**Product**
A slim round robot vacuum cleaner for hard floors and short carpet.

**Who needs it and why**
- Flat owners who want daily cleaning, also under beds and cupboards.
- The buyer is an appliance brand that sells through retail chains. It renegotiates the price every year.

**Targets**
- 100,000 a year.
- Body at most 350 mm across and 85 mm high; soft sweeping parts may reach past it.
- At most 3 kg.
- 14.4 V; at most 40 W in normal cleaning; two hours on a charge at low suction.
- At least 0.25 m/s.
- Holds 0.5 litre (0.15 kg) of dry dust.
- Crosses 12 mm door sills.
- Cleans in rows, not at random, and picks up along skirting boards.
- Stops at stairs. Does not mark furniture.
- At most 65 dB(A).
- 1,000 hours of use, in dust, hair and grit.
- The top resists scratches from keys and cups.
- Emptying and clearing hair need no tools.

**Must work with**
- The brand's present dock: two contacts 84 mm apart, 112 mm ahead of the body's centre and 12 mm over the floor, giving 19 V, 1 A. It sends an infrared homing beam.
- The brand's infrared remote; keys on the top as well.

**Standards**
- IEC 60335-2-2 for the appliance, IEC 62133-2 for its battery.

**Price**
- At most 75 US dollars ex works, falling 3 % a year.

**The maker**
- A contract maker of small plastic household appliances.
- Assembly is by hand with electric screwdrivers.
- Money for tooling is tight, so a left and a right version of a part must be justified.

## Design

**What the floor asks for**

I plan for 2.7 kg, or 26 N. With the drive wheels near the middle and one caster in front, each tyre carries about 11.5 N and the caster 3 N. The hard cases are a 12 mm sill, a jammed brush and a knock against furniture.

**Finding the way in 85 mm**

A laser turret maps best, but it adds about 20 mm. On an 84 mm body that makes 104 mm, and it is among the dearest parts. I steer by wheel encoders instead, with a gyroscope among the main board's chips, which are not drawn. The encoder magnet's 12 poles give 6 cycles per motor turn. Through 64 to 1 that is 384 per wheel turn, or 0.52 mm of floor each.

Three drop sensors look down at the nose and 70 degrees to each side. Eight infrared pairs look through the bumper's window. They matter for the furniture: at 0.3 m/s the body carries ½ × 2.7 × 0.3² = 0.12 J, far more than light springs absorb in the bumper's 3 mm of travel. The robot must slow before it touches. The two bumper switches look 45 degrees to each side, so a flank knock also works one. Their stroke ends 0.85 mm past the nominal operating point, which covers the switch's ±0.5 mm.

**Stacking the body**

The underside is 10 mm up. Above it stand the four-cell pack, two by two and 37 mm high, then the main board at 56, the key board at 72.4 and the deck at 76. The top ends at 84; with 8 mm less, the bin would hold only 0.43 litre of dust.

The bin slides out behind. A bin lifted out from above would need a lid through the top plate. That plate is 4 mm toughened glass. Acrylic would save about 0.3 kg of its 566 g, but keys scratch it. The glass sits on foam tape that stands 0.3 mm proud, so it does not bear on the deck.

**Wheels that follow the floor**

The underside is lower than the sill, so the body can ride on it and lift fixed wheels clear. Each wheel therefore hangs on a 48 mm arm that drops 28 degrees: 48 × sin 28° = 22.5 mm.

The arm's spring must not let the drive torque raise the body. A 10 N pull, 27 mm over the pivot, gives 270 N mm, and running torque adds 150. The tyre's load holds the arm up with 11.5 × 48 = 552 N mm. Less the spring's 270, that leaves 282 N mm against the 600 of a hard push, which would raise the body where the tyre grips, so a lower torque limit or pivot must be worked out.

Bought gearmotors would be simple, but gears suit this maker's trade and price. A 12 V brushed motor of 6,000 rpm drives three 12-to-48 stages. At 88 rpm under load a 64 mm tyre runs 0.30 m/s. Running torque of 0.15 N m gives 4.7 N per tyre. At the 0.6 N m limit the last mesh carries 0.6 / 0.0144 = 42 N. Over 5.4 mm of face at module 0.6 and a form factor of 0.3 that is 43 MPa, which nylon should see only briefly; moist, it yields near there, so that pinion needs more face or a stronger grade.

**Sweeping and lifting dirt**

Each side brush reaches 68 mm from its axis and 42 mm past the rim. Its motor turns it through 3.5 × 3.5 × 2.67 = 33 to 1, which gives 171 rpm at the motor's 5,600 and about 160 under 0.03 N m.

The main roller is 126 mm long, with three soft blades and three rows of bristles. A larger brushed motor drives it through 6.7 to 1, at about 1,100 rpm and 0.045 N m, with 0.11 N m at the current limit. Two finger latches free its guard and the roller lifts out. The side brushes pull off by hand.

**Moving air quietly**

The fan stays in the body, so the bin holds no electrics. A brushed motor would wear too fast at 18,000 rpm for 1,000 hours, so this one is brushless. The 44 mm impeller's tip runs at 41 m/s. Fan and duct float between eight rubber bushes.

Foam seals close the joints to the bin. The two port seals cover about 1,700 mm² and are squeezed by 1.3 of their 4 mm when the bin is pushed home. At 6 kPa they push back with 10 N, which the bin latch's two bolts hold after about 0.25 mm of play.

**Moulds that pay for themselves**

At 100,000 a year nearly all structure is moulded ABS, with 3 mm main walls and 0.6 degrees of draft. The bin is smoky polycarbonate, so the dust shows. Gears are acetal and nylon, mostly paired unlike against unlike. The wheel-arm case and the side-brush case are symmetrical, so one mould each serves both sides. The arm lids carry the spring's horn and need a left and a right. The wheel covers and bumper strips follow the body's curve and are handed too.

Seals are die-cut foam and the bumper's bands die-cut sheet, the axles and the roller's pin are cold-formed, and the charging pads are stamped brass, nickel-plated. Glass, motors, battery, bronze bushes, switches and the pleated filter are bought.

**Power and wires**

The pack holds 14.4 × 3.2 = 46 Wh and comes with its own protection board and fuse. Normal cleaning takes about 2.2 A, or 32 W. With every drive at its current limit it is 5.3 A, below the 6 A fuse and the 7 A plugs. A rocker switch cuts all drives.

Plugs sit round the main board's edge. The wheel leads have a loop for the arm's drop, and the key board's lead lets the top shell lie beside the open chassis.

**Building and repairing it**

Gearboxes are built aside. The chassis takes pads, sensors, switches and caster, then the roller housing, fan, brush drives and wheel modules. Boards and plugs follow, then the top shell with eight screws from below. Bumper, roller, guard, battery and side brushes come last. The battery lies behind a door with two screws.

**Check against the brief**

- Size: met, 312 of 350 mm across the bumper's bands and 84 of 85 mm high.
- Mass: met by estimate, 2.7 of 3 kg; the glass is a fifth of it.
- 14.4 V and 40 W: met by estimate at 32 W. Every drive at its limit together would take 76 W.
- Two hours: to be tested. It allows 23 W, so the fan must run at less than half power.
- Speed: met, 0.30 m/s against 0.25.
- Dust: volume not yet shown, 0.52 litre by estimate. The bin has about 0.62 litre and the filters take 0.1. In a 76 mm body 0.43 would be left; 8 mm more over about 110 cm² adds 0.09. So little over 0.5 has to be measured, and the filter's pocket made shallower if it falls short. The 0.15 kg weighs 1.5 N, little for a floor about 2 mm thick at its thinnest.
- Sill: not met yet, and the caster has little in hand. The caster's dome meets a 12 mm edge at about 60 degrees. With friction that needs 3 × tan 71° = 9 N, against 9.4 N from both tyres. The tyres then meet the edge at 51.3 degrees and need a grip of tan 51.3° = 1.25, more than rubber gives on a smooth edge. Tyres large enough to cure that would not fit the body, so a coarser tread that hooks the edge must be designed and tried.
- Rows, skirting boards and short carpet: to be tested; without a laser the position drifts.
- Stairs: to be tested. No sensor looks down behind, so it may reverse only over floor just crossed.
- Furniture: to be tested. Dark surfaces reflect little infrared and may be struck at full speed. The bumper's face is hard, so two bands of soft, non-marking polyurethane stand 1.5 mm proud of it, above and below the window and clear of the infrared pairs' view; knocks at 0.3 m/s must confirm their thickness.
- Noise: to be tested. The fan's outlet, about 220 mm², and the exhaust grille, about 270, are narrow against 590 at the bin's outlet, and also limit suction.
- 1,000 hours: to be tested, above all the brushed motors. At 32 W a charge lasts 1.4 hours, so the pack needs about 700 charges; its supplier must confirm them, or it becomes a spare part.
- Scratches: met on the glass against keys; a cup's rough, unglazed foot may mark it, and the gloss rim and centre trim are softer. Rim and trim therefore need a sprayed, UV-cured hard coat, not in the model yet and to be tried with keys and cups; it stays softer than glass, so it would not make acrylic good enough for the plate. Will the buyer accept faint marks from unglazed cups, on the coat as on the glass?
- No tools: met for bin, roller and side brushes. Hair that passes the roller's shield winds up behind its end cap, and a headed pin would hold that cap on. The pin has no head, so a hand slides the cap off; the guard keeps it on in use, but whether it gets lost while the roller is out has to be tested.
- Dock, remote and keys: contacts met at 84 mm apart and 112 ahead, but they lie 12.2 mm up, not 12, and must drop 0.2; charging and homing to be tested. The top has three keys. The dock's receivers look only ahead, so the remote may need its own.
- Standards: to be tested.
- Price: not costed; a priced parts list must show the 75 dollars and the yearly 3 %. Steering without a laser, own gears, brushed motors and shared moulds serve it.
- Volume: moulding, stamping and die-cutting suit 100,000 a year; the pace of hand assembly is to be tested.

design.py (build123d, millimetres) builds the pieces and their assembly, and ends with product, the parts list, where each made piece names the folder of its shop programs. Its other words: bodies: what moves as one, the first standing still; joins: how the copies of a body hold; joints: a tree, each at 0 in the pose drawn; stops: copies that meet at the end of a range; couples: gears, screws, belts and cables; followers: pushed along until they touch; rolls: how it runs on the floor; springs: their two ends; cables: drawn only; order: each copy with the way it comes from, and how far; show: about six seconds of the product at work; along: threaded on before the wire is fixed; limbs: a latch, tab or flap that bends as part of its piece; yearly: how many are made in a year; spec: the ratings, loads, sizes and flows of such a product; drives: what moves each axis; tools: tool points with their payload. Part 1 of 5:

FILE: design.py
"""Slim round robot vacuum cleaner, 312 x 84, with its dry bin. +y is ahead, +x the robot's right."""
import math
from functools import cache

from build123d import *


SIDES = (1, -1)  # right, left
DRAFT = 0.6  # degrees, on every moulded wall
WALL, DECK_T = 3, 3.5  # main walls, and the deck under the glass
PARTITION, RIB = 2.5, 2  # inner walls
CASE_WALL = 1.6  # gear cases
GAP = 0.3  # round doors and covers
TIGHT, SNUG = 0.05, 0.012  # interference in plastic: of bushes and shafts, and of thin pins

# Thread-forming screws: size, length, pilot hole, clearance hole, boss
SMALL, SMALL_L, SMALL_PILOT, SMALL_HOLE, SMALL_BOSS = 2.2, 6.5, 1.7, 2.5, 4.6
LARGE, LARGE_L, LARGE_PILOT, LARGE_HOLE, LARGE_BOSS = 2.9, 9.5, 2.3, 3.3, 6
SMALL_HEAD, HEAD_ROOM = (4.2, 1.8), 4.7  # head of a small screw, and its counterbore
MOTOR_SCREW, MOTOR_SCREW_L, MOTOR_SCREW_HOLE, MOTOR_THREAD_L = 2.5, 5, 2.8, 4.2  # the screws come with a nylon patch that locks them

# Body
BODY_R, FRONT_R, BUMPER_R = 152.5, 146, 155
HEIGHT = 84
BELLY_Z, RIM_Z, SEAM_Z = 10, 19, 26  # flat underside, foot of the rim, joint of chassis and top shell
CREASE_R, NOSE_CREASE_R, BAND_R = 127, 101, 136  # the underside rises from the creases to the band
STEP = ((BODY_R, 1.5), (CREASE_R, 14))  # slanted step between the rear body and the bumper's room
DECK_Z = 76
GLASS_D, GLASS_T = 288, 4
TAPE_D, TAPE_T, GLASS_GAP = (252, 266), 1, 0.3  # ring of foam tape; it stands proud of the deck, so the glass is pressed on to it alone
GLASS_Z = DECK_Z + DECK_T
TOP_Z = GLASS_Z + GLASS_T
SKIRT_Z, SKIRT_Y = 58, 13  # the sensors look out under the top shell's front skirt
DEEP_SCREWS = [(s * x, y) for s in SIDES for x, y in ((50.5, 93.5), (84, 21), (138, 1), (109, -87))]
TOWER_BORE, TOWER_Z = 7, 30
FLOOR_RIB_Z, FENDER_Z = 24, 54
SIDE_FORK, SWITCH_FORK, SPEAKER_FORK = (100, 68), (49, -26), (-74.5, 12.5)  # forks that hold the long leads

# Top trim
RING_D, DISC_D, DISC_T, LIGHT_D, BUTTON_D, RING_HOLLOW = 97, 77, 0.6, 25, 21.5, 1.6
KEYPAD_Y, BEZEL_L, BEZEL_W, BEZEL_RIM = 97, 47, 21, 2
KEY_PITCH, KEY_TRAVEL, TACT_H = 26, 1, 5  # long-travel switches, which take up the tolerances
KEY_BOARD_Z, THIN_BOARD, BOARD_T = 72.4, 1.2, 1.6
KEY_BOARD_SCREWS = [(10, 15), (0, 55), (0, 81), (0, 113)]
TACT_Z = KEY_BOARD_Z + BOARD_T

# Bumper
BUMPER_TRAVEL, BUMPER_END_Y, BUMPER_WALL = 3, 8, WALL
BUMPER_Z, STRIP_T, STRIP_R = RIM_Z - GAP, 2.4, 143
STRIP_SCREW_R, STRIP_SCREW_ANGLES = 151.5, (8, 33, 55, 77)  # from the nose
BUMPER_BOSS_Z = 25.5
WINDOW_X, WINDOW_Z = 142, (38, 56)
SHOULDER_R, SHOULDER_Z = BUMPER_R - 0.64, 77.8  # top of the bumper's face
SOFT_T, SOFT_W, SOFT_Z = 1.5, 11, (22, 64)  # soft bands on that face, which meet the furniture first; thickness, width and lower edges
BUMPER_KEY, BUMPER_KEY_Y, BUMPER_KEY_Z = (142.2, 20.5), (13.6, 18), 22  # its point rests in a vee, and slides out along one flank at a knock from the side
BUMPER_SPRING = (26, 132, 30)  # rear end of the right one
BUMPER_SPRING_D, BUMPER_SPRING_WIRE, BUMPER_SPRING_L = 5, 0.35, 15
BUMPER_SWITCH, BUMPER_SWITCH_Z, BUMPER_SWITCH_ANGLE = (49, 126), 29.3, 45  # each looks half ahead and half to its own side
BUMPER_STROKE, PUSHER_AT, PUSHER_R = BUMPER_TRAVEL * math.cos(math.radians(BUMPER_SWITCH_ANGLE)), 2.4, 1.3  # toward a switch; where along its lever the pusher acts
SWITCH_PINS, SWITCH_HOLE, SWITCH_T, SWITCH_HINGE, SWITCH_LIFT, SWITCH_TRAVEL = 6.5, 2, 5.8, (-5.4, 5.3), 12.5, 12.2  # subminiature microswitch, and its lever's angles
SWITCH_END = 5.55  # each stroke ends this far from the switch's holes, 0.85 past the point where it operates
SWITCH_PEG = SWITCH_HOLE + 0.04  # each switch is pressed on to two pegs, and a rib of the top shell backs it

# Drive wheels
TRACK, TYRE_D, TYRE_W, HUB_D, TREAD_BLOCKS = 200, 64, 18, 54, 30
AXLE_Y, AXLE_Z = -2, TYRE_D / 2
AXLE_D, AXLE_Z0, AXLE_HEAD = 3.95, -17, (6, 1.2)
AXLE_TIP, AXLE_STEP = 3.6, (-9.3, -8.8)  # the hub's seat is thinner, so that its knurl passes the gear and the bushes
PINION, WHEEL_TEETH, FINE, COARSE, SHIFT = 12, 48, 0.5, 0.6, 0.3  # teeth, modules and profile shift
FIRST_X = FINE * (PINION + WHEEL_TEETH) / 2  # shafts along the arm, from its pivot
SECOND_X = 2 * FIRST_X
ARM_L = SECOND_X + COARSE * (PINION + WHEEL_TEETH) / 2
PIVOT_Y = AXLE_Y + ARM_L
ARM_X, ARM_DEEP, ARM_R, ARM_DROP = 109.6, 12.8, 17, 28
ARM_LEVELS = ((2, 3.8), (4.1, 6.7), (7, 12.4))  # the three gear planes
AXLE_SEAT = ARM_LEVELS[2][1] - AXLE_HEAD[1] - 1.6
ARM_SCREWS = [(x, s * y) for s in SIDES for x, y in ((23, 14), (37.5, 14.9))]
SLEEVE_D, SLEEVE_L = 27.8, 18.6
SADDLES = ((92, 95), (106.4, 109.4))  # the sleeve's two bearings
AXLE_BOSS = (-8.6, 3.8)
STUB_D, STUB_L = 4.4, 2.2  # outer pivot on the arm's lid, in line with the spring
WELL_X, WELL_Y, ARM_WELL = (89.5, 111), (-34.5, 36.2), (126.5, -20.5)
COVER_X, COVER_Y, COVER_T = 63.5, (26.5, 69.7), 2.2
COVER_SCREWS = [(71, 63, 12), (86, 30.5, 12), (114.5, 62, 17), (128.6, 33.5, 19.7)]  # with the height of the head's seat
SHELF_Z, DROP_SWITCH = 50, (113.2, 31.5)
FINGER_AT, FINGER_D, FINGER_L = (-3, -21.5), 3, 7  # works that switch in the last 4 degrees of the arm's drop
SPRING_X, SPRING_Z, SPRING_Y = ARM_X + ARM_DEEP + CASE_WALL / 2, 59, (-27, 43)
SPRING_D, SPRING_WIRE = 6, 0.7
TINE_H, TINE_W, TINE_LEAN = 4.6, 2.7, ARM_DROP + 12  # the horn's tine leans ahead, so the spring pulls its hook into the root even with the wheel dropped
GEAR_PIN, GEAR_BORE, PIN_CAP = 2, 2.1, 4.2  # the pins lie shut in between two caps

# Motors: can diameter, length, boss diameter and height, shaft diameter and length, screws apart
WHEEL_MOTOR = (24.4, 30.8, 6.4, 1.5, 2, 6.5, 17)
BRUSH_MOTOR = (32, 17, 6.4, 1.5, 2, 6, 17)
ROLLER_MOTOR = (27.7, 37.8, 10, 2, 2.3, 8, 16)
FAN_MOTOR = (28, 15, 8, 1.5, 3, 11, 19)
ENCODER_Z, ENCODER_R = -32.3, 12.2

# Side brushes
BRUSH_X, BRUSH_Y, BRUSH_R, BRUSH_HUB_D, BRUSH_ARM_R = 98, 84, 68, 21, 17
BRUSH_ANGLES = {1: 50, -1: 126}
DOME_AT, DOME_Z, DOME_LIMIT, PIP_AT = (94, 80), 7.5, 141, (114.5, 75.5)
BRUSH_TEETH, BRUSH_OUT_TEETH = 42, 32
BRUSH_SECOND_X = FINE * (PINION + BRUSH_OUT_TEETH) / 2  # shafts along the case, from the output
BRUSH_FIRST_X = BRUSH_SECOND_X + FINE * (PINION + BRUSH_TEETH) / 2
BRUSH_MOTOR_X = BRUSH_FIRST_X + FINE * (PINION + BRUSH_TEETH) / 2
BRUSH_CASE_Z, BRUSH_CASE_H, BRUSH_CASE_ANGLE = 22.5, 12.8, 34
BRUSH_LEVELS = ((8.3, 10.8), (5.4, 7.9), (2, 5))
BRUSH_EARS, BRUSH_LID_SCREWS = [(18, s * 16.5) for s in SIDES], [(-11.8, 0), (48, 0)]
BRUSH_SQUARE, BRUSH_SHAFT_D, BRUSH_BARB = 4, 6.5, 0.4
TUFT_ROOT, TUFT_Z, TUFT_T, TUFT_ANGLE = 11.5, 4.4, 1.8, 12  # the hub aims each tuft at the floor, which bends its tip up by 7

# Main roller
ROLLER_Y, ROLLER_Z, ROLLER_R, CORE_D, ROLLER_HALF = -29, 19, 18.8, 20, 63
BRISTLE_R = ROLLER_Z  # they stand 1 longer, and are drawn as the floor presses them
BLADE_START, BLADE_TWIST, BRISTLE_TWIST, ROWS, TUFT_PITCH = 33, 24, 72, 3, 3.5
SKIN_T, CORE_BORE = 0.8, 9.6  # the blades grow from a soft skin, moulded round the core
TUFT_HOLE, TUFT_SOCKET, TUFT_DEEP, TUFT_POINT = 2, 3, 4.1, 0.6  # each tuft is stapled into a blind hole of the core, through a wider one in the skin
WIRE_X, WIRE_D, WIRE_Z, WIRE_Y, WIRE_BEND = 6.5 * TUFT_PITCH, 1.2, 3.5, (-47, -8.8), 1.2
WIRE_TAIL, WIRE_TAIL_Z, WIRE_TAB_Z = 4, 6.8, 8.6  # the rail clamps its rear end, and its front end is bent over the guard's floor
DRIVE_SQUARE, CAP_D = 5.5, 14
ROLLER_PIN, ROLLER_PIN_L = 3, 15.8
ROLLER_PIN_TIP, ROLLER_PIN_STEP = 2.7, (7, 7.5)  # its knurled foot is thinner, and the step stops it at its depth in the plug
GUARD_X, GUARD_Y, GUARD_Z, OPENING_X = (-81, 76), (-62, -6), 6, 69.5
GUARD_FINGERS, FINGER_X, KEEPER_Z = (-56, 51), 5, 22  # the guard's two front fingers, their half width, and the walls that they hook over
LATCH_Z, LATCH_TOP, LATCH_LEGS, LATCH_T, LATCH_BARB, TAB_W = 8.2, 15.8, (-57.4, -53), 1.1, 1.05, 14  # its two latches are folded to a U, with barbs low on the free leg and a tab for the finger
GUARD_RAMPS, RAMP_H = (-53.5, -14.5), 2  # the side bars rise toward both ends
RAIL_SCREWS, RAIL_Z, LATCH_X = [(x, -54.5) for x in (-60, -21.5, 21.5, 60)], 4, (30, 56)
BARBS_X = ((LATCH_X[0] + 1, LATCH_X[0] + 5.5), (LATCH_X[1] - 5.5, LATCH_X[1] - 1))
LIP_L, LIP_T = 44, 1.2  # the rail squeezes the lips to 1
HOUSING_X, HOUSING_Z, BULKHEAD_Y = (-75.5, 72), (13.3, 41.5), -59.9
HOUSING_SCREWS, HAT_Z = [(-70, -1.5), (22, -1.5), (81, -54.5), (-84.5, -54.5)], 21
INLET, OUTLET = (40, 24, 38), (45, 49, 69)  # half width, bottom and top of the two air ports
CLUSTER_TEETH, IDLER_TEETH = 32, 30
IDLER_X = COARSE * IDLER_TEETH
CLUSTER_X = IDLER_X + COARSE * (PINION + IDLER_TEETH) / 2
ROLLER_MOTOR_X = CLUSTER_X + COARSE * (PINION + CLUSTER_TEETH) / 2
GEARBOX_X, GEARBOX_DEEP, GEARBOX_ANGLE = 75.8, 9.6, 52
GEARBOX_LEVELS = ((2.1, 4.8), (5.2, 9.2))
GEARBOX_EARS, GEARBOX_SCREWS = [(-2, 15.5), (9, -15.2)], [(IDLER_X, s * 13) for s in SIDES]
CRADLE_X, CRADLE_Y, CRADLE_TOP = (40, 42), (-17, 3.4), 48  # the motor's tail lies in a cradle on the housing
YOKE_Y, YOKE_Z, YOKE_GAP = (-15, 11), 62, 0.2  # a yoke of the top shell closes that cradle

# Fan
FAN_X, FAN_Y, FAN_Z, VOLUTE_H = -36, 22, 30, 16
VOLUTE_AT, VOLUTE_R, IMPELLER_R, EYE_D, VANES = (1, -2.5), 26.5, 22, 24, 9
FAN_FEET, VOLUTE_SCREW_ANGLES = [(34, -17), (-17, 28)], (36, 100, 160)
FAN_MOUNT_T, FAN_MOUNT_GAP, FAN_SPIGOT, FAN_COLLAR, WASHER_T = 2, 1.7, 5.9, 8, 0.8  # each foot of the fan and the duct floats between two rubber bushes, and its screw seats on a spigot
FAN_SPIGOT_Z = FAN_Z + RIB + FAN_MOUNT_GAP
DUCT_Z, DUCT_TOP, DUCT_WALL, DUCT_EARS = FAN_Z + VOLUTE_H, 71, 1.8, [(-57.5, -46), (55, -46)]
DUCT_SPIGOT_Z = DUCT_Z + RIB + FAN_MOUNT_GAP
EXHAUST_X, EXHAUST_Y, EXHAUST_TOP = (-85.4, -64), (-57, -38.5, 11), 65  # the exhaust runs aft beside the left wheel, then out behind it
VENT_R, VENT_ANGLE, VENT_PORT, VENT_GAP = 145.3, 111.5, (12, 48, 63), 2.8  # its end; half width, bottom and top of its mouth; the gap to the grille, which a seal closes
SEAL_T, SEAL_W, SEAL_SEAT = 4, 4, 0.6  # all seals are of soft, semi-closed EPDM sponge: 6 kPa at a third of its thickness

# Bin
BIN_Y, TUB_Y, BIN_X, WING_ANGLE = -62, -66.4, (87, 90), 45.5
MOUTH, GASKET_W, GASKET_T, HINGE_ROOM = (80.5, 18.8, 38.3), 3, 3.2, (-69.8, 15.6)  # half width, sill and lintel of the bin's mouth; the step under the sill
CATCH_X, CATCH_Y, CATCH_Z, CATCH_ROOM = 85.2, -79, (24, 34), (82.6, -92, 41)  # the door's two catches lie in recesses of the bin's sides, where a finger presses them free
BIN_TOP, BIN_WALL = 70, 2.5
RAIL_X, RAIL_TOP, RAIL_END = 84, 18, -103  # the chassis rails that the bin rides on
HINGE_Y, HINGE_Z, HINGE_D, HINGE_L, KNUCKLE_X = -66.5, 12.3, 2, 24, (50, 64)
FILTER_X, FILTER_Y, FILTER_FRONT, FILTER_Z = 62, -106, -66.5, 50
FRONT_Z = 42  # the wall in front of the filter runs down to here, where the bin's door ends
MESH_T, FOAM_T, PLEAT_H, FOAM_PRESS = 0.3, 3, 8, 0.9  # the pleated filter's frame holds the mesh and the foam down
FILTER_GAP, LID_GASKET_T, LID_GASKET_GAP = 2.25, 2, 1.45  # a seal round that frame closes the gap to its pocket, and a gasket that under the lid
LID_X, LID_CATCH_X, LID_CATCH_Y, LID_CATCH_Z = FILTER_X + 9.25, FILTER_X + 5.3, (-92, -80), 58
FILTER_MIDDLE, PLEAT_Z = (FILTER_Y + FILTER_FRONT) / 2, FILTER_Z + BIN_WALL + MESH_T + FOAM_T - FOAM_PRESS
LATCH_Y, LATCH_W, LATCH_TRAVEL, LATCH_POST_Z = -138, 32, 3, 52
LATCH_FOOT, LEDGE_Z, LEDGE_Y, LATCH_KEY = 40, 50, -144.6, (18.6, 2.4)  # a key on each side guides it over its whole height; the thumb's ledge reaches in to the spring
BOLT_X, BOLT_Y, STRIKE_Y = (11.3, 15.7), (-147.05, -139.85), -147.1  # its two bolts have ramps of 20 degrees, and bear on the shell's rib to keep the bin's seals squeezed
LATCH_SPRING_D, LATCH_SPRING_WIRE, LATCH_SPRING_L = 8.6, 0.6, 16
BIN_SCREWS, BIN_WEB_Z = [(s * 27, -133.5) for s in SIDES], 60
TAIL_Y, TAIL_Z, TAIL_D, TAIL_W, TAIL_PIN_L = -126, 5.5, 8.5, 10, 18

# Caster
CASTER_Y, CASTER_WELL_D, CASTER_WELL_Z, CASTER_TOWER_Z = 113, 43, 31, 42
CASTER_D, CASTER_W, CASTER_TRAIL, CASTER_PIN = 20, 20, 8, (3, 28)
STEM_D, STEM_Z, STEM_L = 4, 22.6, 23
GRIP_RING, GRIP_Z = (3.2, 0.8), CASTER_TOWER_Z + 0.5  # an O-ring in the stem's groove keeps the caster in, and lets a hand pull it out

# Battery, its door and the charging pads
DOOR = ((-28.5, 13.5), (62, 13.5), (62, 79), (42, 90), (-28.5, 90))
DOOR_SCREWS, DOOR_T = [(42, 84), (-16, 84)], 2.2
TONGUE_X, TONGUE_W = (-10, 54), 8  # the door's rear edge hooks into the floor
BAY_AT, BAY_ANGLE, BAY_L, BAY_W, BAY_Z = (15, 51), -30, 80, 39, 50
PACK_L, PACK_W, PACK_X, LEAD_X = 70, 37, -4.3, 36.2  # four 18650 cells, two by two, and their plug beside them
PAD_X, PAD_Y, PAD_L, PAD_W, PAD_T, PAD_Z, PAD_TAB = 42, 112, 21, 15, 0.3, 12.5, 4
TAG_X, TAG_W, TAG_H = 5.8, 2.8, 9  # the lead is soldered to a tag that stands clear of the plastic

# Sensors, switch, speaker and boards
CLIFF_R, CLIFF_ANGLES, CLIFF_L, CLIFF_W, CLIFF_Z, CLIFF_EAR = 139.7, (0, 70, -70), 25, 7.6, 17, 16
PANE_T, DIVIDER_T = 1, 1  # an opaque divider parts the two windows of each drop sensor
ROCKER_AT, ROCKER_Z, ROCKER_CUT = (102.5, -46), 14, (19.4, 13)  # cut-out of a 21 x 15 rocker switch
SPEAKER_AT, SPEAKER_D, SPEAKER_Z = (-114, -53), 28, 19
BOARD_Z = 56
BOARD_X, BOARD_Y = (54, 45), (47, 87, 127)  # half widths of its rear and front; rear edge, shoulder, front edge
BOARD_SCREWS = [(34, 60), (-10, 68), (15, 121), (-15, 121)]
SENSOR_Z, SENSOR_R, SENSOR_ANGLE, SENSOR_POST_R, SENSOR_POST_ANGLES = 42, (136.5, 148.5), 67.5, 140.5, (15, 59)
PAIR_ANGLES, PAIR_GAP = (-64, -45, -27, -15, 15, 27, 45, 64), 1.4  # infrared pairs; the outer two follow a wall
HOOD_R, HOOD_Z, FIN_T, BEACON_AT = 143.5, 51.5, 1.2, (3.9, 138.4)  # the opaque hood over them, and the right one of the dock's two receivers
ENCODER_TAB = (17, 23)  # width, and height over the motor's axis

# Wire-to-board sockets, JST PH and Molex Micro-Fit: name, pitch, width beyond the end pins, depth, height, and how far the plug stands out
PH, PH_UPRIGHT, MF = ("PH", 2, 3.9, 7.6, 4.8, 2), ("PH", 2, 3.9, 6, 4.5, 2), ("MF", 3, 6.65, 9.9, 5.6, 6)
PLUG_IN, WIRE, POWER_WIRE = 4.8, 1.1, 1.6
KEY_BOARD_X, KEY_SOCKET_Y, SENSOR_SOCKET_Y = 15, 28, 133.2
MAIN_SOCKETS = {  # series, ways, middle of the mouth, and the way that it faces
    "fan": (PH, 4, -9, BOARD_Y[0], 180), "keys": (PH, 6, 4.5, BOARD_Y[0], 180), "roller": (PH, 2, 16, BOARD_Y[0], 180), "switch": (MF, 2, 25, BOARD_Y[0] + 1, 180), "battery": (MF, 3, 46, BOARD_Y[0] + 1, 180),
    "right wheel": (PH, 6, BOARD_X[0], 66.5, -90), "right side": (PH, 5, BOARD_X[0], 80.5, -90), "right brush": (PH, 2, BOARD_X[1], 105, -90),
    "left wheel": (PH, 6, -BOARD_X[0], 66.5, 90), "left side": (PH, 5, -BOARD_X[0], 80.5, 90), "left brush": (PH, 2, -BOARD_X[1], 105, 90), "speaker": (PH, 2, -BOARD_X[0], 54, 90),
    "sensors": (PH, 10, 0, BOARD_Y[2], 0), "nose": (PH, 5, 26, BOARD_Y[2], 0), "pads": (PH, 2, -23, BOARD_Y[2], 0), "left bumper": (PH, 2, -31, BOARD_Y[2], 0)}
MF_PEG, MF_PEGS = 3, [(x, y + 4.6) for series, _, x, y, _ in MAIN_SOCKETS.values() if series == MF]  # each Micro-Fit socket snaps into the board


# Sketches

def disc(d, x=0, y=0):
    return Face(Wire.make_circle(d / 2, Plane((x, y, 0))))


def discs(d, places):
    return [disc(d, *p[:2]) for p in places]


def outline(*corners):
    """A polygon; a third number rounds that corner."""
    face = Face(Wire.make_polygon([c[:2] for c in corners]))
    for x, y, r in (c for c in corners if len(c) > 2 and c[2]):
        face = face.fillet_2d(r, [face.vertices().sort_by_distance((x, y, 0))[0]])
    return face


def rect(x0, x1, y0, y1, r=0):
    return outline((x0, y0, r), (x1, y0, r), (x1, y1, r), (x0, y1, r))


def centred(length, width, r=0, x=0, y=0):
    return rect(x - length / 2, x + length / 2, y - width / 2, y + width / 2, r)


def polar(r, angle):
    return r * math.cos(math.radians(angle)), r * math.sin(math.radians(angle))


def bearing(r, angle):
    """A place at an angle from the nose, to the right."""
    return polar(r, 90 - angle)


def belt(*circles):
    """The taut outline round circles (x, y, r), listed anticlockwise."""
    ways = [math.degrees(math.atan2(b[1] - a[1], b[0] - a[0]) - math.acos((a[2] - b[2]) / math.dist(a[:2], b[:2]))) for a, b in zip(circles, circles[1:] + circles[:1])]
    on = lambda c, angle: Vector(*c[:2]) + Vector(*polar(c[2], angle))
    edges = []
    for k, c in enumerate(circles):
        start, end = ways[k - 1], ways[k - 1] + (ways[k] - ways[k - 1]) % 360
        edges += [Edge.make_three_point_arc(on(c, start), on(c, (start + end) / 2), on(c, end)), Edge.make_line(on(c, end), on(circles[(k + 1) % len(circles)], end))]
    return Face(Wire(edges))


def oval(length, width, x=0, y=0):
    return belt((x - (length - width) / 2, y, width / 2), (x + (length - width) / 2, y, width / 2))


def sector(r0, r1, a0, a1):
    """Part of a ring between two angles from the nose."""
    arcs = [Edge.make_three_point_arc(*(bearing(r, a) for a in (a0, (a0 + a1) / 2, a1))) for r in (r0, r1)]
    return Face(Wire(arcs + [Edge.make_line(bearing(r0, a), bearing(r1, a)) for a in (a0, a1)]))


def both(*faces):
    """Sketches of the right side, with their mirror images on the left."""
    return [*faces, *(f.mirror(Plane.YZ) for f in faces)]


def symmetric(*corners):
    """A polygon from the corners of its right half."""
    return outline(*corners, *((-c[0], *c[1:]) for c in corners[::-1]))


def teeth(module, count, shift, gap_on_x):
    """Involute spur teeth, 20 degrees, each thinned for backlash. A tooth, or a gap, lies on the x axis."""
    pitch, pressure = module * count / 2, math.radians(20)
    base, root, tip = pitch * math.cos(pressure), pitch - module * (1.25 - shift), pitch + module * (1 + shift)
    involute = lambda a: math.tan(a) - a
    half = lambda r: math.degrees(module * (math.pi / 2 + 2 * shift * math.tan(pressure) - 0.1) / (2 * pitch) + involute(pressure) - involute(math.acos(min(base / r, 1))))
    foot = base if base > root + 0.1 else root
    flank = (foot, (2 * foot + tip) / 3, tip)
    edges = []
    for k in range(count):
        mid = (k + gap_on_x / 2) * 360 / count
        for s in SIDES:
            edges.append(Edge.make_three_point_arc(*(polar(r, mid + s * half(r)) for r in flank)))
            if foot > root:
                edges.append(Edge.make_line(polar(root, mid + s * half(root)), polar(foot, mid + s * half(foot))))
        edges += [Edge.make_line(polar(tip, mid - half(tip)), polar(tip, mid + half(tip))), Edge.make_line(polar(root, mid + half(root)), polar(root, mid + 360 / count - half(root)))]
    return Face(Wire(edges))


# Features

def prisms(sketch, z0, z1, angle=DRAFT, true_at=None, plane=Plane.XY):
    """Extrusions from z0 to z1 that narrow toward z1. The sketch is their size at z0, or at true_at."""
    solids = []
    for face in (f for s in (sketch if isinstance(sketch, list) else [sketch]) for f in s.faces()):
        solid = Solid.extrude(Pos(0, 0, z0) * face, (0, 0, z1 - z0))
        if angle:
            sides = [f for f in solid.faces() if abs(f.normal_at().Z) < 0.5]
            solid = solid.draft(sides, Plane((0, 0, z0 if true_at is None else true_at), z_dir=(0, 0, z1 - z0)), angle)
        solids.append(plane.location * solid)
    return solids


def pad(*sizes, **more):
    add(prisms(*sizes, **more))


def pocket(*sizes, **more):
    add(prisms(*sizes, **more), mode=Mode.SUBTRACT)


def trim(*sizes, **more):
    add(prisms(*sizes, **more), mode=Mode.INTERSECT)


def holes(d, places, z0, z1, **more):
    pocket(discs(d, places), z0, z1, 0, **more)


def pilots(d, places, mouth, bottom, **more):
    """Cored holes for thread-forming screws, at their size one diameter inside the mouth."""
    pocket(discs(d, places), mouth, bottom, true_at=mouth + math.copysign(d, bottom - mouth), **more)


def spun(*corners, at=(0, 0), start=0, arc=360):
    """A profile of (radius, z) corners revolved about an upright axis."""
    return Pos(*at) * Rot(0, 0, start) * Solid.revolve(Plane.XZ * outline(*corners), arc, Axis.Z)


def fork(at, angle, gap):
    """Plan of two fingers that take a lead, which runs at the angle from x."""
    return [Pos(*at) * Rot(0, 0, angle) * centred(2.6, 1.8, 0, 0, s * (gap / 2 + 0.9)) for s in SIDES]


def pegs(place):
    """The two pegs of a microswitch."""
    return [place * Pos(s * SWITCH_PINS / 2, 0, -0.5) * dowel(SWITCH_PEG, 3.5, 0.3) for s in SIDES]


ACROSS = Plane.YZ  # sketches in (y, z), extruded along x
LENGTHWISE = Plane((0, 0, 0), (1, 0, 0), (0, -1, 0))  # sketches in (x, z), extruded aft


# Places of the sub-assemblies

def arm_place(s):
    """Origin on the pivot at the arm's inner face, x toward the axle, z outward."""
    return Plane((s * ARM_X, PIVOT_Y, AXLE_Z), (0, -1, 0), (s, 0, 0)).location


def brush_place(s):
    """Origin on the output shaft under the lid, x toward the motor."""
    return Pos(s * BRUSH_X, BRUSH_Y, BRUSH_CASE_Z) * Rot(0, 0, 90 + s * (90 - BRUSH_CASE_ANGLE))


def cliff_place(angle):
    """x toward the sensor's screw."""
    return Pos(*bearing(CLIFF_R, angle)) * Rot(0, 0, 180 * (angle > 0) - angle)


def spot(place, x=0, y=0, z=0):
    return tuple(round(v, 3) for v in (place * Pos(x, y, z)).position)


GEARBOX = Plane((GEARBOX_X, ROLLER_Y, ROLLER_Z), (0, *polar(1, GEARBOX_ANGLE)), (1, 0, 0)).location
CRADLE_AT = spot(GEARBOX, ROLLER_MOTOR_X)[1:]
ROLLER = Pos(0, ROLLER_Y, ROLLER_Z)
FAN = Pos(FAN_X, FAN_Y, FAN_Z)
BAY = Pos(*BAY_AT) * Rot(0, 0, BAY_ANGLE)
VENT = Pos(*bearing(VENT_R, -VENT_ANGLE)) * Rot(0, 0, VENT_ANGLE)  # y points out of the body
FEELER = Pos(*BUMPER_SWITCH) * Rot(0, 0, -BUMPER_SWITCH_ANGLE)  # plan of the right bumper switch
STRIP_SCREWS = [bearing(STRIP_SCREW_R, s * a) for s in SIDES for a in STRIP_SCREW_ANGLES]
SENSOR_POSTS = [Rot(0, 0, -s * a) for s in SIDES for a in SENSOR_POST_ANGLES]
SENSOR_SCREWS = [spot(post, y=SENSOR_POST_R)[:2] for post in SENSOR_POSTS]
CLIFF_SCREWS = [spot(cliff_place(a), CLIFF_EAR)[:2] for a in CLIFF_ANGLES]
BRUSH_SCREWS = [spot(brush_place(s), *p)[:2] for s in SIDES for p in BRUSH_EARS]
FAN_SCREWS = [spot(FAN, *p)[:2] for p in FAN_FEET]
VOLUTE_SCREWS = [(VOLUTE_AT[0] + x, VOLUTE_AT[1] + y) for x, y in (polar(VOLUTE_R + 3.6, a) for a in VOLUTE_SCREW_ANGLES)]
BRUSH_EAR_Z = BRUSH_CASE_Z + BRUSH_CASE_H - CASE_WALL


# Skin

def rear_zone(inset=0, end=-300, half=280):
    """Plan of all that lies behind the slanted step."""
    (x0, y0), (x1, y1) = STEP
    along = lambda x: (x, y0 + (y1 - y0) * (x - x0) / (x1 - x0) - 1.1 * inset)
    return symmetric((half, end), along(half), along(CREASE_R - 8))


def rear_belly(t):
    """All that lies over the underside of the rear half, raised by t."""
    return spun((0, BELLY_Z + t), (CREASE_R - 0.2 * t, BELLY_Z + t), (BODY_R - 0.5 - 0.2 * t, RIM_Z + t), (270, RIM_Z + t), (270, 120), (0, 120))


@cache
def belly(t):
    """All that lies over the whole underside, raised by t: flat, ramps to the rim, a longer ramp at the nose, and the two brush domes."""
    under = lambda crease: ((crease - 0.4 * t, 0), (275, 0), (275, RIM_Z + t), (BAND_R - 0.4 * t, RIM_Z + t), (crease - 0.4 * t, BELLY_Z + t))
    dome_angle = math.degrees(math.atan2(DOME_AT[1], DOME_AT[0]))
    with BuildPart() as body:
        add(rear_belly(t))
        add(spun(*under(CREASE_R), start=-25, arc=230).cut(*prisms(rear_zone(t), 30, -1, 3, true_at=RIM_Z)), mode=Mode.SUBTRACT)
        add(spun(*under(NOSE_CREASE_R), start=dome_angle, arc=180 - 2 * dome_angle), mode=Mode.SUBTRACT)
        limit = spun((0, 0), (DOME_LIMIT - 2 - t, 0), (DOME_LIMIT + 1 - t, 30), (0, 30), start=-90)
        for s in SIDES:
            add(spun((0, DOME_Z + t), (18 - 0.1 * t, DOME_Z + t, 18), (26 - 0.8 * t, DOME_Z + 3.3 + 0.8 * t), (28.5 - t, 28), (0, 28), at=(s * DOME_AT[0], DOME_AT[1]), start=90 - s * 50) & limit)
    return body.part.solid()


@cache
def floor_skin(t):
    return belly(0).cut(belly(t))


def cliff_chord(inset, along):
    """A place on the line that runs past the inner face of the right drop sensor."""
    return spot(cliff_place(CLIFF_ANGLES[1]), along, CLIFF_W / 2 + inset)[:2]


def wheel_opening(more=0):
    """Plan of the right wheel well with the opening under its cover."""
    (x0, x1), y0, (x2, y2), (y3, y4) = WELL_X, WELL_Y[0], ARM_WELL, COVER_Y
    corner = cliff_chord(0.15 - more, -CLIFF_L / 2 - 0.7)
    return outline((x0 - more, y0 - more, 3 + more), (x1 + more, y0 - more, 3 + more), (x1 + more, y2 - more, 3 - more), (x2 + more, y2 - more, 2 + more), (x2 + more, y3 - more), (corner[0], y3 - more), corner,
                   cliff_chord(0.15 - more, CLIFF_EAR - 3), (119 + more, 62 + more), (107 + more / 4, y4 + more), (COVER_X - more, y4 + more, 7 + more), (COVER_X - more, y3 - more, 13 + more), (x0 - more, y3 - more))


def door_outline(more):
    (x0, y0), (x1, _), (_, y2), (x3, y3), _ = DOOR
    return outline((x0 - more, y0 - more, 3 + more), (x1 + more, y0 - more, 3 + more), (x1 + more, y2 + 0.6 * more, 2 + more), (x3 + 0.25 * more, y3 + more, 2 + more), (x0 - more, y3 + more, 3 + more))


def socket_width(series, ways):
    return series[1] * (ways - 1) + series[2]


def bin_side(y):
    """Half width of the bin, which narrows toward its front."""
    return BIN_X[0] + (BIN_X[1] - BIN_X[0]) * (y - BIN_Y) / (-123 - BIN_Y)


# Chassis

def chassis_plan(inset):
    """The outer walls as a solid: the front behind the bumper, the wider flanks, and the rear corners behind the bin's wings."""
    cone = lambda r: prisms(Rot(0, 0, -90) * disc(2 * (r - inset)), 0, SEAM_Z + inset, true_at=RIM_Z)[0]
    zone = lambda end: prisms(rear_zone(inset, end, 170), -1, 40, true_at=RIM_Z)[0]
    return cone(FRONT_R).fuse(cone(BODY_R - 2.9) & zone(-300), cone(BODY_R) & zone(bearing(BODY_R, 180 - WING_ANGLE)[1] + 1.5 + inset))


def wheel_openings():
    return prisms(both(wheel_opening()), 4, SEAM_Z, true_at=BELLY_Z + 6)


def bridge_rooms():
    """What lies under the bearings of the arms and under their stops."""
    plans = outline((90.3, 33), (105, 33), (105, 27.5), (121, 27.5), (121, 38), (111, 38), (111, 80), (90.3, 80)), rect(112.4, 124.4, -30, AXLE_Y + 4)
    return prisms(both(*(wheel_opening().intersect(plan)[0] for plan in plans)), SEAM_Z, SHELF_Z, true_at=BELLY_Z + 6)


def rear_opening():
    """For the roller's guard and the bin."""
    (y0, y1), (x0, x1) = GUARD_Y, GUARD_X
    rim = [(RAIL_X, BIN_Y), (RAIL_X, RAIL_END), (bin_side(RAIL_END) + 0.35, RAIL_END), (bin_side(-160) + 0.35, -160)]
    return prisms(outline((x1, y1), (x1, y0), *rim, *((-x, y) for x, y in rim[::-1]), (x0, y0), (x0, y1)), SEAM_Z + 1, 3, true_at=BELLY_Z)[0]

def make_chassis():
    low = 5  # inner features rise from here, and are trimmed to the floor
    with BuildPart() as fittings:
        pad(both(wheel_opening(RIB)), low, SEAM_Z, true_at=BELLY_Z + 6)
        pad(door_outline(RIB), low, BELLY_Z + 2 * DOOR_T)
        pad(BAY * centred(BAY_L + 2 * PARTITION, BAY_W + 2 * PARTITION, 5.5), low, BAY_Z + PARTITION, true_at=BELLY_Z)
        pad(disc(CASTER_WELL_D + 2 * RIB, 0, CASTER_Y), low, CASTER_WELL_Z + WALL, true_at=BELLY_Z)
        pad(discs(TOWER_BORE + 3.4, DEEP_SCREWS), low, TOWER_Z + 1, true_at=BELLY_Z)
        for places, d, top in ((HOUSING_SCREWS, LARGE_BOSS, HAT_Z), (FAN_SCREWS, FAN_SPIGOT + 2.8, FAN_Z - FAN_MOUNT_GAP), (FAN_SCREWS, FAN_SPIGOT, FAN_SPIGOT_Z), (DOOR_SCREWS, SMALL_BOSS, 19), (CLIFF_SCREWS, SMALL_BOSS, SEAM_Z + 0.5),
                               (BRUSH_SCREWS, SMALL_BOSS, BRUSH_EAR_Z), (SENSOR_SCREWS, SMALL_BOSS, SENSOR_Z)):
            pad(discs(d, places), low, top, true_at=top)
        pad([centred(9, 1.4, 0, -39, 72), centred(1.4, 9, 0, -39, 72)], low, BOARD_Z, true_at=BOARD_Z)  # prop under the main board
        pad(centred(29, 23, 4, *ROCKER_AT), low, ROCKER_Z + RIB, true_at=BELLY_Z)
        pad(disc(SPEAKER_D + 3.4, *SPEAKER_AT), low, SPEAKER_Z + 2.5, true_at=SPEAKER_Z)
        pocket(disc(SPEAKER_D - 3.4, *SPEAKER_AT), SPEAKER_Z + 3, low, true_at=SPEAKER_Z)
        pocket(disc(SPEAKER_D + 0.2, *SPEAKER_AT), SPEAKER_Z + 3, SPEAKER_Z, 0)
        # Bin bay: side walls, inner walls of the flanks, and rails
        pad(both(outline(*((bin_side(y) + dx, y) for y, dx in ((BIN_Y + 0.2, 1), (BIN_Y + 0.2, 1 + WALL), (-115, 1 + WALL), (-117.3, 1))))), low, BIN_TOP - 0.1, true_at=BIN_TOP)
        pad(both(sector(BODY_R - 3.8 - WALL, BODY_R - 3.8, 93, 142), rect(89, 128.5, -75, -72.5), rect(128, 146, -18, -15.5)), low, BIN_TOP - 0.1, true_at=BIN_TOP)
        pocket(VENT * centred(2 * (VENT_PORT[0] + SEAL_W + 2), 14), BIN_TOP + 1, VENT_PORT[1] - SEAL_W - 5, true_at=VENT_PORT[1])  # the exhaust passes here
        pad(both(rect(RAIL_X + 0.15, RAIL_X + 2.8, RAIL_END + 0.2, BIN_Y)), low, RAIL_TOP, true_at=RAIL_TOP)
        keeper = rect(-FINGER_X - 2.5, FINGER_X + 2.5, 0.3, 2.1), *both(rect(FINGER_X - 2, FINGER_X - 0.6, 1, 5))
        pad([Pos(x, GUARD_Y[1]) * wall for x in GUARD_FINGERS for wall in keeper], low, KEEPER_Z, true_at=KEEPER_Z)
        # Seats of the bumper's springs, high enough to take them as it is hung on; pedestals of its switches, which also stop it; inner flanks of its vees
        x, y, z = BUMPER_SPRING
        pad(both(outline((x - 4.4, y - 1.6), (x + 4.4, y - 1.6), (x + 5, y + 5), (x + 3.6, y + 5), (x + 2.9, y), (x - 2.9, y), (x - 3.6, y + 5), (x - 5, y + 5))), low, z + 8, true_at=z)
        pad(both(*(FEELER * wall for wall in (centred(10.4, 2.8), rect(2.5, 4.5, 0, SWITCH_END - 1), rect(0.5, 6.2, SWITCH_END - RIB, SWITCH_END)))), low, BUMPER_SWITCH_Z, true_at=BUMPER_SWITCH_Z - 1.5)
        pad(both(Pos(*BUMPER_KEY) * outline((-2.6, -2.6), (1.2, 1.2), (0.6, 3.4), (-4, -1.2))), low, SEAM_Z, true_at=BUMPER_KEY_Z + 2)
        pad(fork(SPEAKER_FORK, 49, WIRE + 0.3), low, FAN_Z - 0.6, true_at=FAN_Z - 2)
        # Towers that stop the wheel arms and anchor their springs
        pad(both(rect(WELL_X[1] + 2.5, ARM_WELL[0] - 2.6, ARM_WELL[1] - 1.7, ARM_WELL[1] + 0.5)), low, AXLE_Z + ARM_R + WALL, true_at=AXLE_Z + ARM_R)
        pad(both(rect(SPRING_X - 0.9, SPRING_X + 0.9, SPRING_Y[0] - 7, SPRING_Y[0] + 2)), low, SPRING_Z - 0.6, true_at=SPRING_Z)
        pad(both(rect(SPRING_X - 1.5, SPRING_X + 1.5, SPRING_Y[0] + 2, ARM_WELL[1] - 1)), low, FENDER_Z, true_at=SPRING_Z)
        pad(both(disc(3, SPRING_X, SPRING_Y[0] + 1.55 + SPRING_WIRE / 2)), low, SPRING_Z + 4, true_at=SPRING_Z)
        pad(both(wheel_opening(1.8).intersect(rect(SADDLES[0][0] - 0.7, SADDLES[1][1] + 0.7, 66, 80))[0]), low, SHELF_Z, true_at=SHELF_Z)
        # Dirt walls round the wheels, the wall under the sensor board, and floor ribs
        a, b, c, d, e, p = WELL_X[0], WELL_X[1] + 0.5, WELL_Y[0] - 0.5, ARM_WELL[0] + 0.5, ARM_WELL[1] - 0.5, PARTITION
        pad([*both(outline((a - 2, c), (a - 2, c - p), (b + p, c - p), (b + p, e - RIB), (d + p, e - RIB), (d + p, 24), (d, 24), (d, e), (b, e), (b, c))), rect(-a + 0.5, -a + 0.5 + p, c - 1, 13)], low, FENDER_Z, true_at=FENDER_Z)
        pad(both(sector(FRONT_R - 0.4 - p, FRONT_R - 0.4, 44, 56)), RIM_Z + 1, SENSOR_Z - 3, true_at=SEAM_Z)
        pad([rect(-80, 74, 4.5, 6.1), rect(42, 43.6, 5, 12.6), rect(62, 63.6, 5, 25), rect(-62, -60.4, 5, 60), rect(-61, -29.5, 41, 42.6), rect(-60, -29.5, 84, 85.6),
             *both(rect(90, 107, -101.6, -100), rect(133, 134.6, -60, -17))], low, FLOOR_RIB_Z, true_at=FLOOR_RIB_Z)
        add(belly(1.2), mode=Mode.INTERSECT)
    with BuildPart() as chassis:
        add(belly(0) & chassis_plan(0))
        add(belly(WALL) & chassis_plan(RIB), mode=Mode.SUBTRACT)
        add(fittings.part)
        # Bulge under the roller's gear case
        add(Pos(0, ROLLER_Y, ROLLER_Z) * prisms(disc(29), GUARD_X[1] - 1, WELL_X[0] + 0.5, 0, plane=ACROSS)[0] & prisms(rect(0, 100, -60, 0), 0, BELLY_Z + 1, 0)[0])
        add(Pos(0, ROLLER_Y, ROLLER_Z) * prisms(disc(24.6), GUARD_X[1] - 2, WELL_X[0] - RIB - 0.1, 0, plane=ACROSS)[0] & prisms(rect(0, 100, -60, 0), 0, BELLY_Z + WALL + 0.5, 0)[0], mode=Mode.SUBTRACT)
        # Plinths of the charging pads, and the blanks of the tape sensors beside them
        add(Compound(prisms(both(centred(28, 22, 5, PAD_X, PAD_Y)), RIM_Z - 0.5, PAD_Z, 8, true_at=PAD_Z + 2)) - belly(WALL - 0.5))
        pocket(both(centred(24, 18, 3, PAD_X, PAD_Y)), SEAM_Z, PAD_Z + RIB, 2, true_at=PAD_Z + RIB)
        pocket(both(centred(PAD_L + 1.5, PAD_W + 1.5, 2.5, PAD_X, PAD_Y)), low, PAD_Z, 0)
        pocket([*both(*(centred(PAD_TAB + 0.4, 1.2, 0, PAD_X, PAD_Y + s * (PAD_W / 2 - 0.15)) for s in SIDES)), *(centred(TAG_W + 0.4, 1.2, 0, s * PAD_X + TAG_X, PAD_Y - PAD_W / 2 + 0.15) for s in SIDES)], PAD_Z - 1, PAD_Z + RIB + 1, 0)
        pocket(both(centred(15, 2, 0.5, PAD_X, PAD_Y + PAD_W / 2 + 2)), low, PAD_Z + 0.7, 0)
        blank = Pos(65, 113.5) * Rot(0, 0, -30) * symmetric((7, 5.5, 1), (7, -4, 0.5), (2, -4), (2, -7, 1.5))
        add(Compound(prisms([*both(blank, disc(4, *PIP_AT)), disc(CASTER_WELL_D + 4.4, 0, CASTER_Y), disc(7)], low, SEAM_Z, 0)) & floor_skin(0.6), mode=Mode.SUBTRACT)  # also the caster well's rim and the dimples
        pocket(both(Pos(BRUSH_X, BRUSH_Y) * sector(12.4, 14.2, -45, 155)), low, DOME_Z + 1.2, 0)  # grooves round the side brushes
        # Openings from below
        add(wheel_openings(), mode=Mode.SUBTRACT)
        add(bridge_rooms(), mode=Mode.SUBTRACT)
        x, y, z = spot(GEARBOX, *GEARBOX_SCREWS[1], GEARBOX_DEEP + CASE_WALL)
        pocket(rect(x, x + 4, y - 2.6, y + 2.6), SEAM_Z + 1, z - 2.6, true_at=z)  # room for the head of a screw in the roller's gear lid
        pocket(door_outline(0), low, BELLY_Z + DOOR_T, 0)
        pocket(BAY * centred(BAY_L, BAY_W, 3), low, BAY_Z, true_at=BELLY_Z)
        # A holster takes the battery's socket and stops the pack
        pad(BAY * rect(PACK_X + PACK_L / 2 + 0.4, BAY_L / 2, -8, 8), BAY_Z + 1, BAY_Z + 1 - MF[3], true_at=BAY_Z)
        pocket(BAY * centred(MF[4] + 0.06, socket_width(MF, 3) + 0.06, 0, LEAD_X), BAY_Z - 11, BAY_Z + 1, true_at=BAY_Z + 1)
        pocket(BAY * centred(2.6, 9, 0, LEAD_X), BAY_Z, BAY_Z + PARTITION + 1, 0)
        pocket([centred(TONGUE_W + 0.6, 7, 0, x, DOOR[0][1] + 3.5) for x in TONGUE_X], low, BELLY_Z + 3 * DOOR_T, 0)
        pocket([centred(TONGUE_W + 0.6, 4, 0, x, DOOR[0][1] - 1) for x in TONGUE_X], BELLY_Z + 3 * DOOR_T, BELLY_Z + DOOR_T, 0)
        pocket(disc(CASTER_WELL_D, 0, CASTER_Y), low, CASTER_WELL_Z, true_at=BELLY_Z)
        pocket(discs(TOWER_BORE, DEEP_SCREWS), low, TOWER_Z - RIB, true_at=BELLY_Z)
        pocket(centred(25, 19, 2.5, *ROCKER_AT), low, ROCKER_Z, true_at=BELLY_Z)
        pocket(centred(*ROCKER_CUT, 0, *ROCKER_AT), ROCKER_Z - 1, ROCKER_Z + RIB + 1, 0)
        add(rear_opening(), mode=Mode.SUBTRACT)
        pocket([cliff_place(a) * centred(CLIFF_L + 0.4, CLIFF_W + 0.5, 0.6) for a in CLIFF_ANGLES], CASTER_WELL_Z + WALL + 1, CLIFF_Z - 1, true_at=RIM_Z)
        pocket(both(disc(13, BRUSH_X, BRUSH_Y)), low, DOME_Z + WALL + 2, 0)
        holes(1.8, [SPEAKER_AT, *((SPEAKER_AT[0] + x, SPEAKER_AT[1] + y) for x, y in (bearing(5.5, a) for a in range(0, 360, 72)))], low, SPEAKER_Z)
        # Upper bearings of the wheel arms with the shelf of the wheel-drop switch, the arms' stops, and the covers' bosses
        with BuildPart(mode=Mode.PRIVATE) as bridge:
            pad([rect(a, b, PIVOT_Y - 11.5, COVER_Y[1] + 0.3) for a, b in SADDLES], SHELF_Z, AXLE_Z)
            pad([rect(SADDLES[0][0] + 1, SADDLES[1][1] - 1, 53, COVER_Y[1] + 0.3), rect(SADDLES[1][0], DROP_SWITCH[0] + 5.5, DROP_SWITCH[1] - 2, DROP_SWITCH[1] + 5.5)], SHELF_Z, SHELF_Z - RIB, 0)
            pocket(disc(SLEEVE_D + 0.2, PIVOT_Y, AXLE_Z), SADDLES[0][0] - 1, SADDLES[1][1] + 1, 0, plane=ACROSS)
            add(pegs(Pos(*DROP_SWITCH, SHELF_Z)))
            pad(fork(SIDE_FORK, 90, WIRE + 0.3), SHELF_Z, SHELF_Z + 13, true_at=SHELF_Z + 6)
            pad(rect(WELL_X[1] + 3, SPRING_X - 2, ARM_WELL[1] - 1, AXLE_Y + 3), AXLE_Z + ARM_R, AXLE_Z + ARM_R + WALL, 0)
            pad(rect(WELL_X[1] + 5, WELL_X[1] + 7, ARM_WELL[1] - 1, AXLE_Y + 2), AXLE_Z + ARM_R + 1, AXLE_Z + ARM_R + WALL + 2)
            for (x, y, seat), tie in zip(COVER_SCREWS, ((0, 7.5), (0, -5), (2.2, 3.4), (0, -8))):
                pad([disc(SMALL_BOSS, x, y), belt((x, y, 0.9), (x + tie[0], y + tie[1], 0.9))], SEAM_Z, seat + CASE_WALL)
                pilots(SMALL_PILOT, [(x, y)], seat + CASE_WALL, SEAM_Z + 1)
        add([*bridge.solids(), *(s.mirror(Plane.YZ) for s in bridge.solids())])
        # Bosses on the battery bay and the caster well, pins, and pilot holes
        pad(discs(SMALL_BOSS, BOARD_SCREWS[:2]), BAY_Z + 1, BOARD_Z, true_at=BOARD_Z)
        pad(discs(SMALL_BOSS, BOARD_SCREWS[2:]), CASTER_WELL_Z + 1, BOARD_Z, true_at=BOARD_Z)
        pad(disc(STEM_D + 4.4, 0, CASTER_Y), CASTER_WELL_Z + 1, CASTER_TOWER_Z)
        add(both(*pegs(Pos(0, 0, BUMPER_SWITCH_Z) * FEELER)))
        r = STEM_D / 2 + 0.1
        add(spun((0, CASTER_WELL_Z), (r + 0.5, CASTER_WELL_Z), (r, CASTER_WELL_Z + 0.9), (r, CASTER_TOWER_Z), (0, CASTER_TOWER_Z), at=(0, CASTER_Y)), mode=Mode.SUBTRACT)
        holes(LARGE_BOSS + 0.4, DEEP_SCREWS, TOWER_Z, TOWER_Z + 2)  # each boss of the top shell stands in a pilot
        holes(LARGE_HOLE, DEEP_SCREWS, TOWER_Z - RIB - 1, TOWER_Z + 1)
        pilots(LARGE_PILOT, HOUSING_SCREWS, HAT_Z, BELLY_Z + WALL)
        pilots(LARGE_PILOT, FAN_SCREWS, FAN_SPIGOT_Z, BELLY_Z + WALL + 3)
        for places, mouth, bottom in ((DOOR_SCREWS, BELLY_Z + DOOR_T, 18.2), (CLIFF_SCREWS, SEAM_Z + 0.5, RIM_Z + 1.8), (BRUSH_SCREWS, BRUSH_EAR_Z, RIM_Z + 2), (SENSOR_SCREWS, SENSOR_Z, SENSOR_Z - 16),
                                    (BOARD_SCREWS[:2], BOARD_Z, BAY_Z + 0.5), (BOARD_SCREWS[2:], BOARD_Z, BOARD_Z - 16)):
            pilots(SMALL_PILOT, places, mouth, bottom)
        # The bumper's keys lie in notches of the flanks
        (x, y), (y0, y1) = BUMPER_KEY, BUMPER_KEY_Y
        vee = y - y1 - GAP
        pocket(both(outline((x - vee, y0 - BUMPER_TRAVEL - 0.1), (150, y0 - BUMPER_TRAVEL - 0.1), (150, y - vee), (x + vee, y - vee), (x, y), (x - vee, y - vee))), SEAM_Z + 1, BUMPER_KEY_Z, true_at=BUMPER_KEY_Z + 2)
    return chassis.part


def make_wheel_cover_right():
    with BuildPart() as cover:
        add(floor_skin(COVER_T))
        add(prisms(rect(116, 126.6, 37.5, 54.2, 2), SEAM_Z, BELLY_Z + 0.2)[0] & Pos(0, 0, -1.6) * floor_skin(COVER_T))  # rim of the arm's slot
        trim(wheel_opening(-GAP).intersect(rect(0, 150, COVER_Y[0] + GAP, 80))[0], 4, SEAM_Z, -DRAFT, true_at=BELLY_Z + 6)
        with BuildPart() as fittings:
            pad([rect(a, b, WELL_Y[1] + 1, PIVOT_Y + SLEEVE_D / 2 + 2.6) for a, b in SADDLES], 5, AXLE_Z, true_at=AXLE_Z - 10)
            pocket(disc(SLEEVE_D + 0.2, PIVOT_Y, AXLE_Z), SADDLES[0][0] - 1, SADDLES[1][1] + 1, 0, plane=ACROSS)
            face = ARM_X + ARM_DEEP + CASE_WALL + 0.25
            pad(rect(face, face + 2.2, 40.4, PIVOT_Y + 0.5), 5, AXLE_Z + 2, true_at=AXLE_Z - 6)  # keeps the arm from sliding out, and takes the spring's pull from its stub
            pocket(rect(face - 1, face + 3, PIVOT_Y - STUB_D / 2 - 0.02, PIVOT_Y + 2), AXLE_Z + 3, AXLE_Z - STUB_D / 2 - 0.3, true_at=AXLE_Z)
            for x, y, seat in COVER_SCREWS:
                pad(disc(6.8, x, y), 5, seat + CASE_WALL, true_at=seat)
            add(belly(1), mode=Mode.INTERSECT)
            trim(wheel_opening(-GAP - 0.2), 4, AXLE_Z + 3, 0)
        pocket(outline((WELL_X[0], 20), (126.1, 20), (126.1, 30.6), (125.2, 32), (125.2, 40.2, 2), (WELL_X[1] - 2.5, 40.2, 1.5), (WELL_X[1] - 2.5, WELL_Y[1], 1.5), (WELL_X[0], WELL_Y[1], 2)), SEAM_Z, 4, true_at=BELLY_Z)
        pocket([Pos(PIVOT_Y, AXLE_Z) * Rot(0, 0, 180 + ARM_DROP) * arm_outline(0), disc(SLEEVE_D, PIVOT_Y, AXLE_Z)], ARM_X - 0.1, face - 0.05, 0, plane=ACROSS)  # bed that stops the arm
        for x, y, seat in COVER_SCREWS:
            pocket(disc(HEAD_ROOM, x, y), 4, seat, true_at=seat)
            holes(SMALL_HOLE, [(x, y)], seat - 1, SEAM_Z)
        add(prisms(disc(3.6, 120.5, 56.8), 4, SEAM_Z, 0)[0] & floor_skin(0.5), mode=Mode.SUBTRACT)  # dimple
    return cover.part


def make_wheel_cover_left():
    with BuildPart() as cover:
        add(make_wheel_cover_right())
        mirror(about=Plane.YZ, mode=Mode.REPLACE)
    return cover.part


def make_battery_door():
    with BuildPart() as door:
        pad(door_outline(-GAP), BELLY_Z + DOOR_T, BELLY_Z)
        pocket(rect(-25, 58, 16.5, 68.5, 2), BELLY_Z - 1, BELLY_Z + 0.3, 0)  # recess for the rating label
        pad([BAY * centred(1.6, 24, 0, BAY_L / 2 - 1.1), *(BAY * centred(20, 1.6, 0, -BAY_L / 2 + 14, s * (BAY_W / 2 - 1.1)) for s in SIDES)], BELLY_Z + DOOR_T, BELLY_Z + DOOR_T + 2)  # lugs in the bay
        pad([centred(TONGUE_W, 6, 0.5, x, DOOR[0][1] + 0.5) for x in TONGUE_X], BELLY_Z + DOOR_T, BELLY_Z + DOOR_T + 2)
        holes(HEAD_ROOM, DOOR_SCREWS, BELLY_Z - 1, BELLY_Z + 1)
        holes(SMALL_HOLE, DOOR_SCREWS, BELLY_Z, BELLY_Z + DOOR_T + 1)
    return door.part


def make_battery():
    with BuildPart() as pack:
        pad(centred(PACK_W, PACK_W, 9.2), -PACK_L / 2, PACK_L / 2, 0, plane=ACROSS)
        fillet(pack.faces().filter_by(Axis.X).edges(), 1.5)
    return pack.part


def make_battery_pad():
    with BuildPart() as foam:
        pad(centred(50, 16, 2), 0, 1, 0)
    return foam.part


def charging_pad(tabs_bent):
    """Face on z = 0. Its two tabs pass the floor and are bent over inside."""
    t, y, top, r = PAD_T, PAD_W / 2, PAD_T + RIB, PAD_T
    if tabs_bent:
        side = symmetric((y, 0, r + t), (y, top + t, r + t), (y - 3, top + t), (y - 3, top), (y - t, top, r), (y - t, t, r))
    else:
        reach = top + 3 - (2 - math.pi / 2) * (r + t / 2)
        side = symmetric((y, 0, r + t), (y, reach), (y - t, reach), (y - t, t, r))
    with BuildPart() as plate:
        pad(centred(PAD_L, PAD_W, 2), 0, t, 0)
        pocket([centred(PAD_TAB + 1.6, 2, 0, 0, y), rect(-PAD_TAB / 2 - 0.8, TAG_X + TAG_W / 2 + 0.8, -y - 1, 1 - y)], -1, 1, 0)
        pad(side, -PAD_TAB / 2, PAD_TAB / 2, 0, plane=ACROSS)
        pad(outline((0, 0), (0, t), (t - y, t, r), (t - y, TAG_H), (-y, TAG_H), (-y, 0, r + t)), TAG_X - TAG_W / 2, TAG_X + TAG_W / 2, 0, plane=ACROSS)
    return plate.part


def make_charging_pad():
    return charging_pad(True)


# Top shell and trim

def top_shell_openings():
    """The slit that the sensors look through, and the mouth of the bin bay."""
    return [*prisms(rect(-300, 300, SKIRT_Y, 300), SEAM_Z - 5, SKIRT_Z, 3, true_at=SEAM_Z + 4),
            *prisms(symmetric(bearing(135, 179.7 - WING_ANGLE), bearing(330, 179.7 - WING_ANGLE), (60, -330)), SEAM_Z - 5, BIN_TOP + BIN_WALL + 0.5, true_at=BIN_TOP)]


def strike_lead_in():
    """A chamfer on the rim, under which the bin's bolts ride."""
    z = BIN_TOP + BIN_WALL
    return prisms(outline((-154, z - 1), (-154, z + 2), (STRIKE_Y - 1, z), (STRIKE_Y - 1, z - 1)), -LATCH_W / 2 - 1, LATCH_W / 2 + 1, 0, plane=ACROSS)


def vent_slots():
    """The exhaust's grille in the left flank"""
    half, z0, z1 = VENT_PORT
    return prisms([centred(2 * half - 2, 4.1, 1, spot(VENT, y=VENT_GAP)[1], (z0 + z1) / 2 + 5.5 * k) for k in (-1, 0, 1)], -175, -130, true_at=-138, plane=ACROSS)
